A city education department buys craft kits by tender for its primary schools and libraries. Teachers want a construction toy that a class can finish in one lesson, play with, take apart and hand to the next group. The subject is an octopus "robot" in cardboard: unpowered, standing on its eight arms, which children bend and wave by hand. The rooms have no tools or glue to spare and no time for drying.

Kits travel between schools in class sets, so they must be light, and pieces from different kits get mixed. Any piece must therefore fit any other kit, with few kinds to sort. The finished figure shares a school desk with a child's work and then goes on a low shelf. Its body should show a strong colour. Some surfaces stay plain for the children to draw on.

The maker is a small educational-toy firm with a general workshop for wood, plastics, paper and textiles. It has the usual outside suppliers for printing, moulding, metalwork, finishing and packaging.

| Need | Target or limit |
|---|---|
| Volume | 3,000 kits a year |
| User | from 6 years, no tools or glue |
| Building time | one 45-minute lesson |
| Footprint, built | 500 × 400 mm at most |
| Height, built | 150 mm at most |
| Mass | 100 g at most |
| Kinds of piece | 8 at most |
| Force to fit any joint | 15 N at most |
| Straight pull that any joint resists | 1.5 N at least |
| Touch on top while standing | 0.5 N without collapse |
| Lifted by its top | stays together |
| Each arm, waved by its tip | 15° up, springs back |
| Rebuilding | 10 times at least |
| Environment | dry classroom, 10 to 35 °C |
| Safety | EN 71, parts 1 to 3 |

## Design

## What eight arms ask of the body

At 75 g the figure weighs 0.74 N, or 0.09 N on each arm. The arms touch the table far outside the body, so their roots carry bending more than weight. Waving an arm by its tip loads the root harder still. Mass, the fitting force and ten rebuilds settle the board and the joints. The desk settles the plan.

## A stretched ring, not an octagon

| Choice | Options | Decision |
|---|---|---|
| Plan | Octagon, one arm a side; stretched hexagon, two arms on each of four wide sides | With the same arms an octagon is at least 420 mm wide, over the 400 limit. The hexagon is about 432 × 356 mm. |
| Ring | Six flat walls; two folded walls | Six walls meet at 112, 120 and 136°, so they need three kinds of corner connector. Two folded walls need one. |
| Joint | Tabs in slots; glue; separate clips | Slots in thin board wear with each rebuild, and glue is ruled out. Clips put the spring in plastic. |
| Board | Solid card 1.5 mm; B flute, about 3 mm; E flute, 1.5 mm | In solid card the figure weighs about 140 g. B flute doubles the stretch of the outer liner in a tight curl. E flute wins. |

Two 36 mm arms at 42 mm pitch take 78 mm, so the wide panels are about 83 mm. Two 35 mm side panels carry no arms; the roof's clips sit on their top edges. The face wall has two panels and one fold. The back wall has four panels and three folds.

## One fork for every edge

Every joint is the same fork, about 19 mm deep, on a board's edge. A square clip joins arms to walls and roof to walls. A 120° clip joins the two walls. That makes six kinds of piece and 23 pieces.

The jaws touch the board at two places, a throat near its edge and a pad near the mouth, with centres 10.6 mm apart. Each jaw presses with about 4 N at each place. With friction taken as 0.35:

- Straight pull: 2 faces × 8 N × 0.35 = 5.6 N.
- Bending before a pad lifts: 2 × 4 N × 10.6 mm = 85 N mm.
- Swivel in the board's own plane: 2 × 0.35 × 4 N × 10.6 mm = 30 N mm.

The flat of a pad is about 3.6 × 4.6 mm, so it presses with 0.25 MPa. The board crushes at 0.4 MPa. The mouth, about 4.5 mm between the rounded points, guides a board in even if it is started 1 mm aside. Each slot ends in a 2 mm keyhole, because the jaws stay sprung while the figure stands and a sharp notch there would collect stress.

## Arms that stand and wave

Each strip is 220 × 36 mm. Its first 20 mm are straight, for the clip. It then arches down through 34° at 115 mm radius, runs into a 58 mm trough and curls up at 28 mm. The trough rests on the table, 139 mm from the strip's root edge. Standing asks 0.092 N × 131 mm = 12 N mm at the middle of the grip. With one arm of each pair lifted, the other four carry 24 N mm each.

The flutes run along the strip for stiffness. Three creases across the trough and four across the curl keep those bends set. The arch has none, since it carries the body.

## Keeping the waist from folding

The 120° clips hold the side walls by swivel friction, so on their own they are a hinge across the body. The hinge line runs through the middle of their grip on the side walls. Half the weight acts at the front feet, 150 mm ahead of it: 0.37 N × 150 mm = 56 N mm. The front's own weight takes off about 21. A 0.5 N touch on top adds 38, which makes 73 N mm. The two clips hold only 59.

So the roof closes the hinge. It rests on the face and the tail, and two square clips hold it down on the side walls between them. The nose then pushes up with 73 / 58 = 1.3 N and the tail with 1.8 N. Each roof clip takes about 1.5 N, against 5.6. For this the face and the tail stand 73.25 mm high and the sides 70, which leaves the roof clips' hubs their room.

With 70 mm sides, the roof clip reaches about 19 mm down and the corner clip sits at half height, more than 13 mm clear of it. The 186 × 145 mm roof overhangs nose and tail, which gives fingers an edge to lift by.

## Pieces and how they are made

| Piece | Count | Material | Process |
|---|---|---|---|
| Roof | 1 | card, E flute | die-cut |
| Face wall | 1 | card, E flute | die-cut, creased, folded, painted outside |
| Back wall | 1 | card, E flute | die-cut, creased, folded, painted outside |
| Tentacle | 8 | card, E flute | die-cut, creased, bent on formers |
| Square clip | 10 | ABS, yellow | injection moulded |
| Obtuse clip | 2 | ABS, green | injection moulded |

A steel-rule die cuts and creases in one stroke, which suits 24,000 strips a year. It asks for corner radii of at least 0.5 mm. Flutes run square to every crease. The formers must overbend the strips, by an amount to be trimmed on the first lot.

At 36,000 clips a year, moulds are the natural choice. The clips draw along their 5 mm width, so slots and keyholes need no slides. They part at half width with 0.5° of draft. The hub is cored to 1.1 mm walls and a 1 mm web, since a solid one would sink. ABS is stiffer than polypropylene, which would grip with little more than half the force at the same spread.

Board in sheets, ABS granules and paint are bought in. There are no fasteners, cables or powered parts.

## Building it in a lesson

1. Push a green clip onto each end of the face, then work the face onto the two side walls by turns, a few millimetres on one and then on the other.
2. Put a yellow clip on each long edge of the roof and press the roof down on the ring in the same way, over one clip and then over the other.
3. Turn the body onto its roof and push eight yellow clips onto the lower edges.
4. Push in the arms, curled ends toward the roof, then stand the figure up and bend them until all eight feet touch.

Each board pulls straight out again. A worn piece is replaced from any other kit.

## Check against the brief

| Target | Verdict |
|---|---|
| 3,000 a year | met: dies and two moulds suit it |
| From 6 years, no tools or glue | no tools or glue needed; use by children to be tested |
| 45-minute lesson | to be tested; 24 push fits |
| 500 × 400 mm | met: about 432 × 356 mm |
| 150 mm high | met: 127 mm over the roof clips |
| 100 g | met: 75 g |
| 8 kinds of piece | met: 6 |
| Fit at 15 N | to be tested; estimate 8 to 10 N a fork, 13 at the tight end; pushed on straight, face and roof load two forks at once, which takes twice that, 16 to 20 N and up to 26. So steps 1 and 2 work them on by turns, one fork to a push, which leaves 15 − 13 = 2 N at the tight end; this costs building time and is to be tested with the tightest clips and the thickest board, since a tilted board may rub harder |
| Pull of 1.5 N | to be tested; 5.6 N as drawn, about 2 N with loose, relaxed jaws |
| 0.5 N on top | to be tested; 73 N mm asked, about 84 held at the loosest fit |
| Lifted by its top | to be tested; roof clips hold 11 N, and the hanging front asks 21 of the waist's 59 N mm. With loose, relaxed jaws the waist holds only 59 × 2 / 5.6 = 21, which leaves nothing over, so the fork needs a longer span from throat to pad before release |
| Arm waved 15° | to be tested; 20° asks an estimated 66 of 85 N mm, and 15° about 50, or 54 where the clip grips the wall. That presses a pad with 4 + 54 / 21.2 = 6.5 N, about 0.4 MPa, at which the board crushes; in loose jaws a pad lifts from about 30 N mm. The longer span, at the same jaw force, must ease both |
| 10 rebuilds | to be tested |
| Dry classroom | to be tested; warm jaws relax faster |
| EN 71 | to be tested; clip points and edges are rounded |
| Colour and plain surfaces | met: painted walls, bare roof and arms |

The weak spots follow from holding by friction alone. A knock can part the figure. Worn board loses much of its grip, and a pull at an arm's tip, from about 0.3 N, dents the board's edge in the clip. Thicker board forced into a fork can overstrain its jaws. The two front arms of a pair close to about 1 mm at their curls, so they touch if bent carelessly.

design.py (build123d, millimetres) builds the pieces and their assembly, and ends with product, the parts list, where each made piece names the folder of its shop programs. Its other words: bodies: what moves as one, the first standing still; joins: how the copies of a body hold; joints: a tree, each at 0 in the pose drawn; flexible: thin and springy; order: each copy with the way it comes from, and how far; show: about six seconds of the product at work; limbs: a latch, tab or flap that bends as part of its piece; yearly: how many are made in a year; spec: the ratings, loads, sizes and flows of such a product.

FILE: design.py
"""Cardboard octopus kit: a ring of two folded walls, a roof and eight curled tentacles, held by forked clips."""
from math import cos, radians, sin, sqrt, tan

from build123d import *


# Board: it is drawn solid, without its flutes
STOCK = "single-wall corrugated board, E flute, papers 150/105/150, 450 g/m2, 1.5 to 1.6 mm, flat crush 0.4 MPa or more"
FLUTES = "along the blank's length, square to every crease"
BOARD = 1.5
BLANK_CORNER = 0.5  # the least radius of a steel rule
FOLD_RADIUS = BOARD  # inside a creased fold
CREASE_RULE = 0.7  # a 2 point creasing rule with a round nose
CREASE_DEPTH = 0.15  # of the dent that stays

# Clips: a seat is where a board's edge stops in its slot, counted from where the middle planes of the two boards meet
CLIP_WIDTH = 5
FORK = 7.6  # over both jaws
JAW_LENGTH = 19.5  # from the seat
JAW = 1.5  # between throat and pad a jaw is a leaf this thick, with a rib as thick toward the board
JAW_LEAN = 2.5  # beyond the throat the empty jaws lean together; a board spreads them parallel
RIB_GAP = BOARD + 0.3  # between the two ribs, which lead the board's edge into the throat
JAW_POINT_RADIUS = 0.5
JAW_SHOULDER_RADIUS = 2
JAW_BACK_RADIUS = 100  # blends the lean into the hub
# Throat and pads hold the board at two places, against rocking and swivelling. Both close toward the mouth by as much as
# the sprung jaws open there: they lie flat on the board, span a flute's pitch, and press it with 0.3 MPa at most
THROAT_GAP = (BOARD - 0.1, BOARD - 0.3)  # when empty, at the seat and at the end of the land
THROAT_LAND = 5.5  # from the seat, keyhole included
THROAT_RAMP = 2
PAD_GAP = (0.9, 0.6)  # when empty, at a pad's back and front
PAD_LENGTH = 4.5
PAD_BACK = 0.5  # length of the flank behind a pad
LEAD_IN = 3.5  # length of the ramp from a jaw's point to its pad
POINT_BEVEL = 3  # length of the bevel outside the point
MOUTH = 4.8  # between the two points; it catches a board that is started 1 aside
SLOT_RADIUS = 1  # each slot ends in a keyhole, so that the sprung jaws have no notch at their root
KEYHOLE_CENTRE = sqrt(SLOT_RADIUS ** 2 - (BOARD / 2) ** 2)  # from the seat: both liners of a board stop on the keyhole's back
CROOK_RADIUS = 0.8
HUB_WALL, HUB_WEB = 1.1, 1  # the hub is cored from both sides: solid, it is too thick for ABS and sinks
HUB_POCKET_RADIUS, HUB_FLOOR_RADIUS = 0.5, 0.3
CLIP_EDGE_RADIUS = 0.2
CLIP_DRAFT = 0.5  # each way from the parting at half width
SQUARE_ANGLE, SQUARE_SEAT, SQUARE_HEEL_RADIUS = 90, 4, 1
OBTUSE_ANGLE, OBTUSE_SEAT, OBTUSE_HEEL_RADIUS = 120, 5, 10

# Roof and walls; the face looks toward -x
ROOF_LENGTH = 186
ROOF_WIDTH = 145
WALL_HEIGHT = 70
FACE_HEIGHT = WALL_HEIGHT + SQUARE_SEAT - BOARD / 2  # the roof rests on the face and on the tail, and so ties the two walls
LEVEL_RUN = 10  # a rear panel's top edge is level this far from each fold, and rises to the roof between
SIDE_WIDTH = 35
FACE_SWEEP = 180 - OBTUSE_ANGLE
FACE_HEADING = 90 - FACE_SWEEP  # each eye panel looks this far off the long axis
REAR_HEADING = 22  # makes the rear panels about as wide as the eye panels
HALF_BODY = ROOF_WIDTH / 2 + SQUARE_SEAT
CORNER_X = -SIDE_WIDTH / 2 - OBTUSE_SEAT
NOSE_X = CORNER_X - HALF_BODY * tan(radians(FACE_HEADING))
TAIL_X = SIDE_WIDTH / 2 + HALF_BODY * tan(radians(REAR_HEADING))
FACE_PANEL = HALF_BODY / cos(radians(FACE_HEADING)) - OBTUSE_SEAT
REAR_PANEL = HALF_BODY / cos(radians(REAR_HEADING))
FACE_END = (NOSE_X + FACE_PANEL * cos(radians(FACE_SWEEP)), FACE_PANEL * sin(radians(FACE_SWEEP)))
FACE_PLAN = [(FACE_END[0], -FACE_END[1]), (NOSE_X, 0), FACE_END]
BACK_PLAN = [(-SIDE_WIDTH / 2, HALF_BODY), (SIDE_WIDTH / 2, HALF_BODY), (TAIL_X, 0),
             (SIDE_WIDTH / 2, -HALF_BODY), (-SIDE_WIDTH / 2, -HALF_BODY)]

# Tentacle, from root to tip along the middle of the board: (straight run, radius, turn upward, creases across the bend)
TENTACLE_LENGTH = 220
TENTACLE_WIDTH = 36
ROOT_RUN, ARCH_RADIUS, FALL = 20, 115, 34
SLOPE_RUN, TROUGH_RADIUS, RISE = 27, 58, 14
HEEL_RUN, CURL_RADIUS, CURL = 3, 28, 100
TROUGH_CREASES, CURL_CREASES = 3, 4  # the arch, which carries the body, has none
CURLS = [(ROOT_RUN, ARCH_RADIUS, -FALL, 0), (SLOPE_RUN, TROUGH_RADIUS, FALL + RISE, TROUGH_CREASES),
         (HEEL_RUN, CURL_RADIUS, CURL, CURL_CREASES)]
TIP_RUN = TENTACLE_LENGTH - sum(run + radius * radians(abs(turn)) for run, radius, turn, _ in CURLS)
PAIR_PITCH = 42
FRONT_SPLAY = (7, 8.5)  # outer and inner strip of a pair, turned in their clips away from the long axis
REAR_SPLAY = (0, -6)
TENTACLE_LIFT = 20  # as far as a strip springs back
FLEX_START = ROOT_RUN + 2  # a strip bends from just outside its clip

# Heights over the table, on which the troughs rest
ROOT_Z = BOARD / 2 + (ARCH_RADIUS + TROUGH_RADIUS) * (1 - cos(radians(FALL))) + SLOPE_RUN * sin(radians(FALL))
WALL_Z = ROOT_Z + SQUARE_SEAT
ROOF_Z = WALL_Z + WALL_HEIGHT + SQUARE_SEAT


def polar(length, angle):
    return Vector(length * cos(radians(angle)), length * sin(radians(angle)))


def crease_spots(count):
    """Creases lie evenly along a bend: their places as shares of its length."""
    return [(n + 0.5) / count for n in range(count)]


def cross_edges(part):
    """The short edges that run through the board."""
    return part.edges().filter_by(GeomType.LINE).filter_by(lambda edge: abs(edge.length - BOARD) < 0.01)


def make_roof():
    with BuildPart() as roof:
        with BuildSketch():
            RectangleRounded(ROOF_LENGTH, ROOF_WIDTH, BLANK_CORNER)
        extrude(amount=BOARD / 2, both=True)
    return roof.part


def wall_section(plan):
    """A board whose middle plane follows the plan, folded on a crease at each corner."""
    with BuildSketch(mode=Mode.PRIVATE) as section:
        with BuildLine(mode=Mode.PRIVATE) as middle:
            FilletPolyline(*plan, radius=FOLD_RADIUS + BOARD / 2)
        trace(middle.edges(), line_width=BOARD)
    return section.sketch


def make_face_wall():
    """Two eye panels, creased at the nose."""
    with BuildPart() as wall:
        extrude(wall_section(FACE_PLAN), amount=FACE_HEIGHT, dir=(0, 0, 1))
        fillet(cross_edges(wall), BLANK_CORNER)
    return wall.part


def make_back_wall():
    """Two narrow side panels, low enough for the roof's clips, and two rear panels, creased at the shoulders and the tail."""
    with BuildPart() as wall:
        extrude(wall_section(BACK_PLAN), amount=FACE_HEIGHT, dir=(0, 0, 1))
        for side in (1, -1):
            along = polar(1, side * (REAR_HEADING - 90))
            with BuildSketch(Plane((SIDE_WIDTH / 2, side * HALF_BODY), x_dir=along, z_dir=along.cross(Vector(0, 0, 1)))):
                Polygon((-SIDE_WIDTH, WALL_HEIGHT), (LEVEL_RUN, WALL_HEIGHT), (REAR_PANEL - LEVEL_RUN, FACE_HEIGHT),
                        (-SIDE_WIDTH, FACE_HEIGHT), align=None)
            extrude(amount=SIDE_WIDTH, both=True, mode=Mode.SUBTRACT)
        fillet(cross_edges(wall).group_by(Axis.X)[0], BLANK_CORNER)
    return wall.part


def make_tentacle():
    """A strip that leaves its clip along +x, arches down to the table and curls up; creases keep trough and curl set."""
    with BuildPart() as tentacle:
        with BuildSketch(Plane.XZ):
            with BuildLine(mode=Mode.PRIVATE) as middle:
                end, heading, rules = Vector(0, 0), 0, []
                for run, radius, turn, creases in CURLS:
                    straight = PolarLine(end, run, heading)
                    bend = JernArc(straight @ 1, straight % 1, radius, turn)
                    rules += [bend @ spot + polar((BOARD + CREASE_RULE) / 2 - CREASE_DEPTH, heading + turn * spot + 90)
                              for spot in crease_spots(creases)]
                    end, heading = bend @ 1, heading + turn
                PolarLine(end, TIP_RUN, heading)
            trace(middle.edges(), line_width=BOARD)
            with Locations(*rules):
                Circle(CREASE_RULE / 2, mode=Mode.SUBTRACT)
        extrude(amount=TENTACLE_WIDTH / 2, both=True)
        fillet(cross_edges(tentacle), BLANK_CORNER)
    return tentacle.part


def rounded_outline(corners):
    """A polygon from its corners, each with its radius."""
    with BuildSketch(mode=Mode.PRIVATE) as outline:
        Polygon(*[corner for corner, _ in corners], align=None)
        for corner, radius in corners:
            if radius:
                fillet(outline.vertices().sort_by_distance(corner)[0], radius)
    return outline.sketch


def fork(seat, heading):
    """The corners round one pair of jaws, counter-clockwise, each with its radius."""
    point = seat + JAW_LENGTH
    pad = point - LEAD_IN - PAD_LENGTH
    root, neck, shoulder = seat + THROAT_LAND + THROAT_RAMP, pad - PAD_BACK, point - POINT_BEVEL
    lean = tan(radians(JAW_LEAN))
    jaw = [
        (seat, THROAT_GAP[0] / 2, 0),
        (seat + THROAT_LAND, THROAT_GAP[1] / 2, JAW_SHOULDER_RADIUS),
        (root, FORK / 2 - JAW, JAW_SHOULDER_RADIUS),
        (neck, FORK / 2 - JAW - (neck - root) * lean, JAW_POINT_RADIUS),
        (pad, PAD_GAP[0] / 2, JAW_POINT_RADIUS),
        (pad + PAD_LENGTH, PAD_GAP[1] / 2, JAW_SHOULDER_RADIUS),
        (point, MOUTH / 2, JAW_POINT_RADIUS),
        (shoulder, FORK / 2 - (shoulder - root) * lean, JAW_SHOULDER_RADIUS),
        (root, FORK / 2, JAW_BACK_RADIUS),
    ]
    both = [(x, -y, radius) for x, y, radius in reversed(jaw)] + jaw
    return [(polar(x, heading) + polar(y, heading + 90), radius) for x, y, radius in both]


def hub_pocket(angle, heel_radius):
    """The corners of the rhombus in which the two legs cross, inside the hub's wall."""
    half = FORK / 2 - HUB_WALL
    crook = polar(half / sin(radians(angle / 2)), angle / 2)
    flank = polar(half / cos(radians(angle / 2)), angle / 2 - 90)
    heel = (-crook, max(heel_radius - HUB_WALL, HUB_POCKET_RADIUS))
    return [heel, *[(corner, HUB_POCKET_RADIUS) for corner in (flank, crook, -flank)]]


def forked_clip(angle, seat, heel_radius):
    """A hub with one fork along +x and one at the angle to it; a jaw presses with about 4 N at its pad and 4 N in the throat."""
    crook = polar(FORK / 2 / sin(radians(angle / 2)), angle / 2)
    outline = rounded_outline([(-crook, heel_radius), *fork(seat, 0), (crook, CROOK_RADIUS), *fork(seat, angle)])
    pocket = rounded_outline(hub_pocket(angle, heel_radius))
    rib_length = JAW_LENGTH - LEAD_IN - PAD_LENGTH - THROAT_LAND
    rib_height = (FORK - RIB_GAP - JAW) / 2  # from the middle of the leaf
    with BuildPart() as clip:
        with BuildSketch():
            add(outline)
            with PolarLocations(seat + KEYHOLE_CENTRE, 2, angular_range=angle, endpoint=True):
                Circle(SLOT_RADIUS, mode=Mode.SUBTRACT)
        extrude(amount=CLIP_WIDTH / 2, dir=(0, 0, 1))
        draft(clip.faces().sort_by(Axis.Z)[1:-1], Plane.XY, CLIP_DRAFT)
        fillet(clip.edges().group_by(Axis.Z)[-1], CLIP_EDGE_RADIUS)
        with BuildSketch():
            with PolarLocations(seat + THROAT_LAND + rib_length / 2, 2, angular_range=angle, endpoint=True):
                with GridLocations(0, RIB_GAP + rib_height, 1, 2):
                    Rectangle(rib_length, rib_height)
        extrude(amount=JAW / 2)
        with BuildSketch(Plane.XY.offset(HUB_WEB / 2)):
            add(pocket)
        extrude(amount=CLIP_WIDTH / 2, taper=-CLIP_DRAFT, mode=Mode.SUBTRACT)
        fillet(clip.edges(Select.LAST).group_by(Axis.Z)[0], HUB_FLOOR_RADIUS)
        mirror(about=Plane.XY)
    return clip.part


def make_square_clip():
    return forked_clip(SQUARE_ANGLE, SQUARE_SEAT, SQUARE_HEEL_RADIUS)


def make_obtuse_clip():
    return forked_clip(OBTUSE_ANGLE, OBTUSE_SEAT, OBTUSE_HEEL_RADIUS)


def pair(crease_x, panel, heading, side, splays):
    """The two root clips under a wide panel, x outward, each with the angle at which its strip lies in it."""
    crease = Vector(crease_x, 0, ROOT_Z)
    spots = [crease + polar((panel + way * PAIR_PITCH) / 2, heading + 90 * side) for way in (1, -1)]
    return [(Location(spot, heading), splay * side) for spot, splay in zip(spots, splays)][::-side]


def seated(place, splay):
    """A strip pushed into its clip until its edge meets the root of the slot."""
    return place * Pos(SQUARE_SEAT + CLIP_WIDTH / 2 * abs(tan(radians(splay))), 0, 0) * Rot(0, 0, splay)


# Counter-clockwise from the far eye panel
ROOTS = [
    *pair(NOSE_X, FACE_PANEL, 180 - FACE_HEADING, -1, FRONT_SPLAY),
    *pair(NOSE_X, FACE_PANEL, 180 + FACE_HEADING, 1, FRONT_SPLAY),
    *pair(TAIL_X, REAR_PANEL, -REAR_HEADING, -1, REAR_SPLAY),
    *pair(TAIL_X, REAR_PANEL, REAR_HEADING, 1, REAR_SPLAY),
]
TENTACLES = [seated(place, splay) for place, splay in ROOTS]
ROOT_CLIPS = [place * Rot(90, 0, 0) for place, _ in ROOTS]
ROOF_CLIPS = [Location((0, side * HALF_BODY, ROOF_Z), -side * 90) * Rot(-90, 0, 0) for side in (-1, 1)]
CORNER_CLIPS = [Location((CORNER_X, side * HALF_BODY, WALL_Z + WALL_HEIGHT / 2), (flip, 0, 0)) for side, flip in ((-1, 0), (1, 180))]

if __name__ == "__main__":
    tentacle, square_clip, obtuse_clip = make_tentacle(), make_square_clip(), make_obtuse_clip()
    assembly = Compound(children=[
        Location((0, 0, WALL_Z)) * make_back_wall(),  # Back wall-1
        Location((0, 0, WALL_Z)) * make_face_wall(),  # Face wall-1
        Location((0, 0, ROOF_Z)) * make_roof(),  # Roof-1
        *[place * tentacle for place in TENTACLES],  # Tentacle
        *[place * square_clip for place in ROOT_CLIPS + ROOF_CLIPS],  # Square clip
        *[place * obtuse_clip for place in CORNER_CLIPS],  # Obtuse clip
    ])

ARMS = range(1, len(TENTACLES) + 1)
PUSH = JAW_LENGTH + 5


def axis_of(place, direction):
    return list(Plane(place).from_local_coords(direction) - place.position)


def lift(arms, angle):
    return {f"tentacle {n}": angle for n in arms}


product = {
    "name": "Cardboard octopus construction kit",
    "yearly": 3000,
    "pieces": {
        "Back wall": {"folder": "back_wall", "material": "card", "finish": "#45bfb5 paint", "inside": "#d9ba90 card"},
        "Face wall": {"folder": "face_wall", "material": "card", "finish": "#45bfb5 paint", "inside": "#d9ba90 card"},
        "Roof": {"folder": "roof", "material": "card", "finish": "#d9ba90 card"},
        "Tentacle": {"folder": "tentacle", "material": "card", "finish": "#d9ba90 card"},
        # A clip's walls are 1.6 on average; its jaws spring by 0.35 at their pads
        "Square clip": {"folder": "square_clip", "material": "ABS", "finish": "#ecd04a plastic", "flexible": True},
        "Obtuse clip": {"folder": "obtuse_clip", "material": "ABS", "finish": "#159447 plastic", "flexible": True},
    },
    "bodies": {"figure": ["Back wall-1"]},
    # Friction alone holds each board; the jaws are drawn as moulded, closer than the board that they grip
    "joins": [
        *[[f"Obtuse clip-{n}", wall, "clamp"] for n in (1, 2) for wall in ("Face wall-1", "Back wall-1")],
        *[[f"Square clip-{n}", "Face wall-1" if n <= 4 else "Back wall-1", "clamp"] for n in ARMS],
        *[[f"Square clip-{n}", f"Tentacle-{n}", "clamp"] for n in ARMS],
        *[[f"Square clip-{n}", board, "clamp"] for n in (9, 10) for board in ("Roof-1", "Back wall-1")],
    ],
    "joints": [],
    # Nothing is driven: a strip is bent between two hands, one at its root. It bends all along its length, and keeps
    # a fall of 20 to 40 degrees and a curl of 90 to 150
    "limbs": [
        {"name": f"tentacle {n}", "of": f"Tentacle-{n}",
         "box": [[FLEX_START, -TENTACLE_WIDTH, -2 * ROOT_Z], [TENTACLE_LENGTH, TENTACLE_WIDTH, ROOT_Z]],
         "at": list((place * Pos(FLEX_START, 0, 0)).position), "axis": axis_of(place, (0, -1, 0)), "range": [0, TENTACLE_LIFT]}
        for n, place in zip(ARMS, TENTACLES)
    ],
    "order": [
        {"put": ["Back wall-1"]},
        {"group": "face", "steps": [
            {"put": ["Face wall-1"]},
            {"put": ["Obtuse clip-1"], "from": list(polar(1, -FACE_SWEEP)), "travel": PUSH},
            {"put": ["Obtuse clip-2"], "from": list(polar(1, FACE_SWEEP)), "travel": PUSH},
        ]},
        {"put": ["@face"], "from": [-1, 0, 0], "travel": PUSH},
        {"group": "roof", "steps": [
            {"put": ["Roof-1"]},
            {"put": ["Square clip-9"], "from": [0, -1, 0], "travel": PUSH},
            {"put": ["Square clip-10"], "from": [0, 1, 0], "travel": PUSH},
        ]},
        # The roof is pressed on while the walls stand on the table, and the root clips while the body lies on its roof
        {"put": ["@roof"], "from": [0, 0, 1], "travel": PUSH},
        {"put": [f"Square clip-{n}" for n in ARMS], "from": [0, 0, -1], "travel": PUSH},
        *[{"put": [f"Tentacle-{n}"], "from": axis_of(place, (1, 0, 0)), "travel": PUSH} for n, place in zip(ARMS, TENTACLES)],
    ],
    "show": [
        {"move": lift(ARMS[0::2], TENTACLE_LIFT), "seconds": 1.5},
        {"move": lift(ARMS[0::2], 0), "seconds": 1.5},
        {"move": lift(ARMS[1::2], TENTACLE_LIFT), "seconds": 1.5},
        {"move": lift(ARMS[1::2], 0), "seconds": 1.5},
    ],
    "spec": {"grams": 75},
}
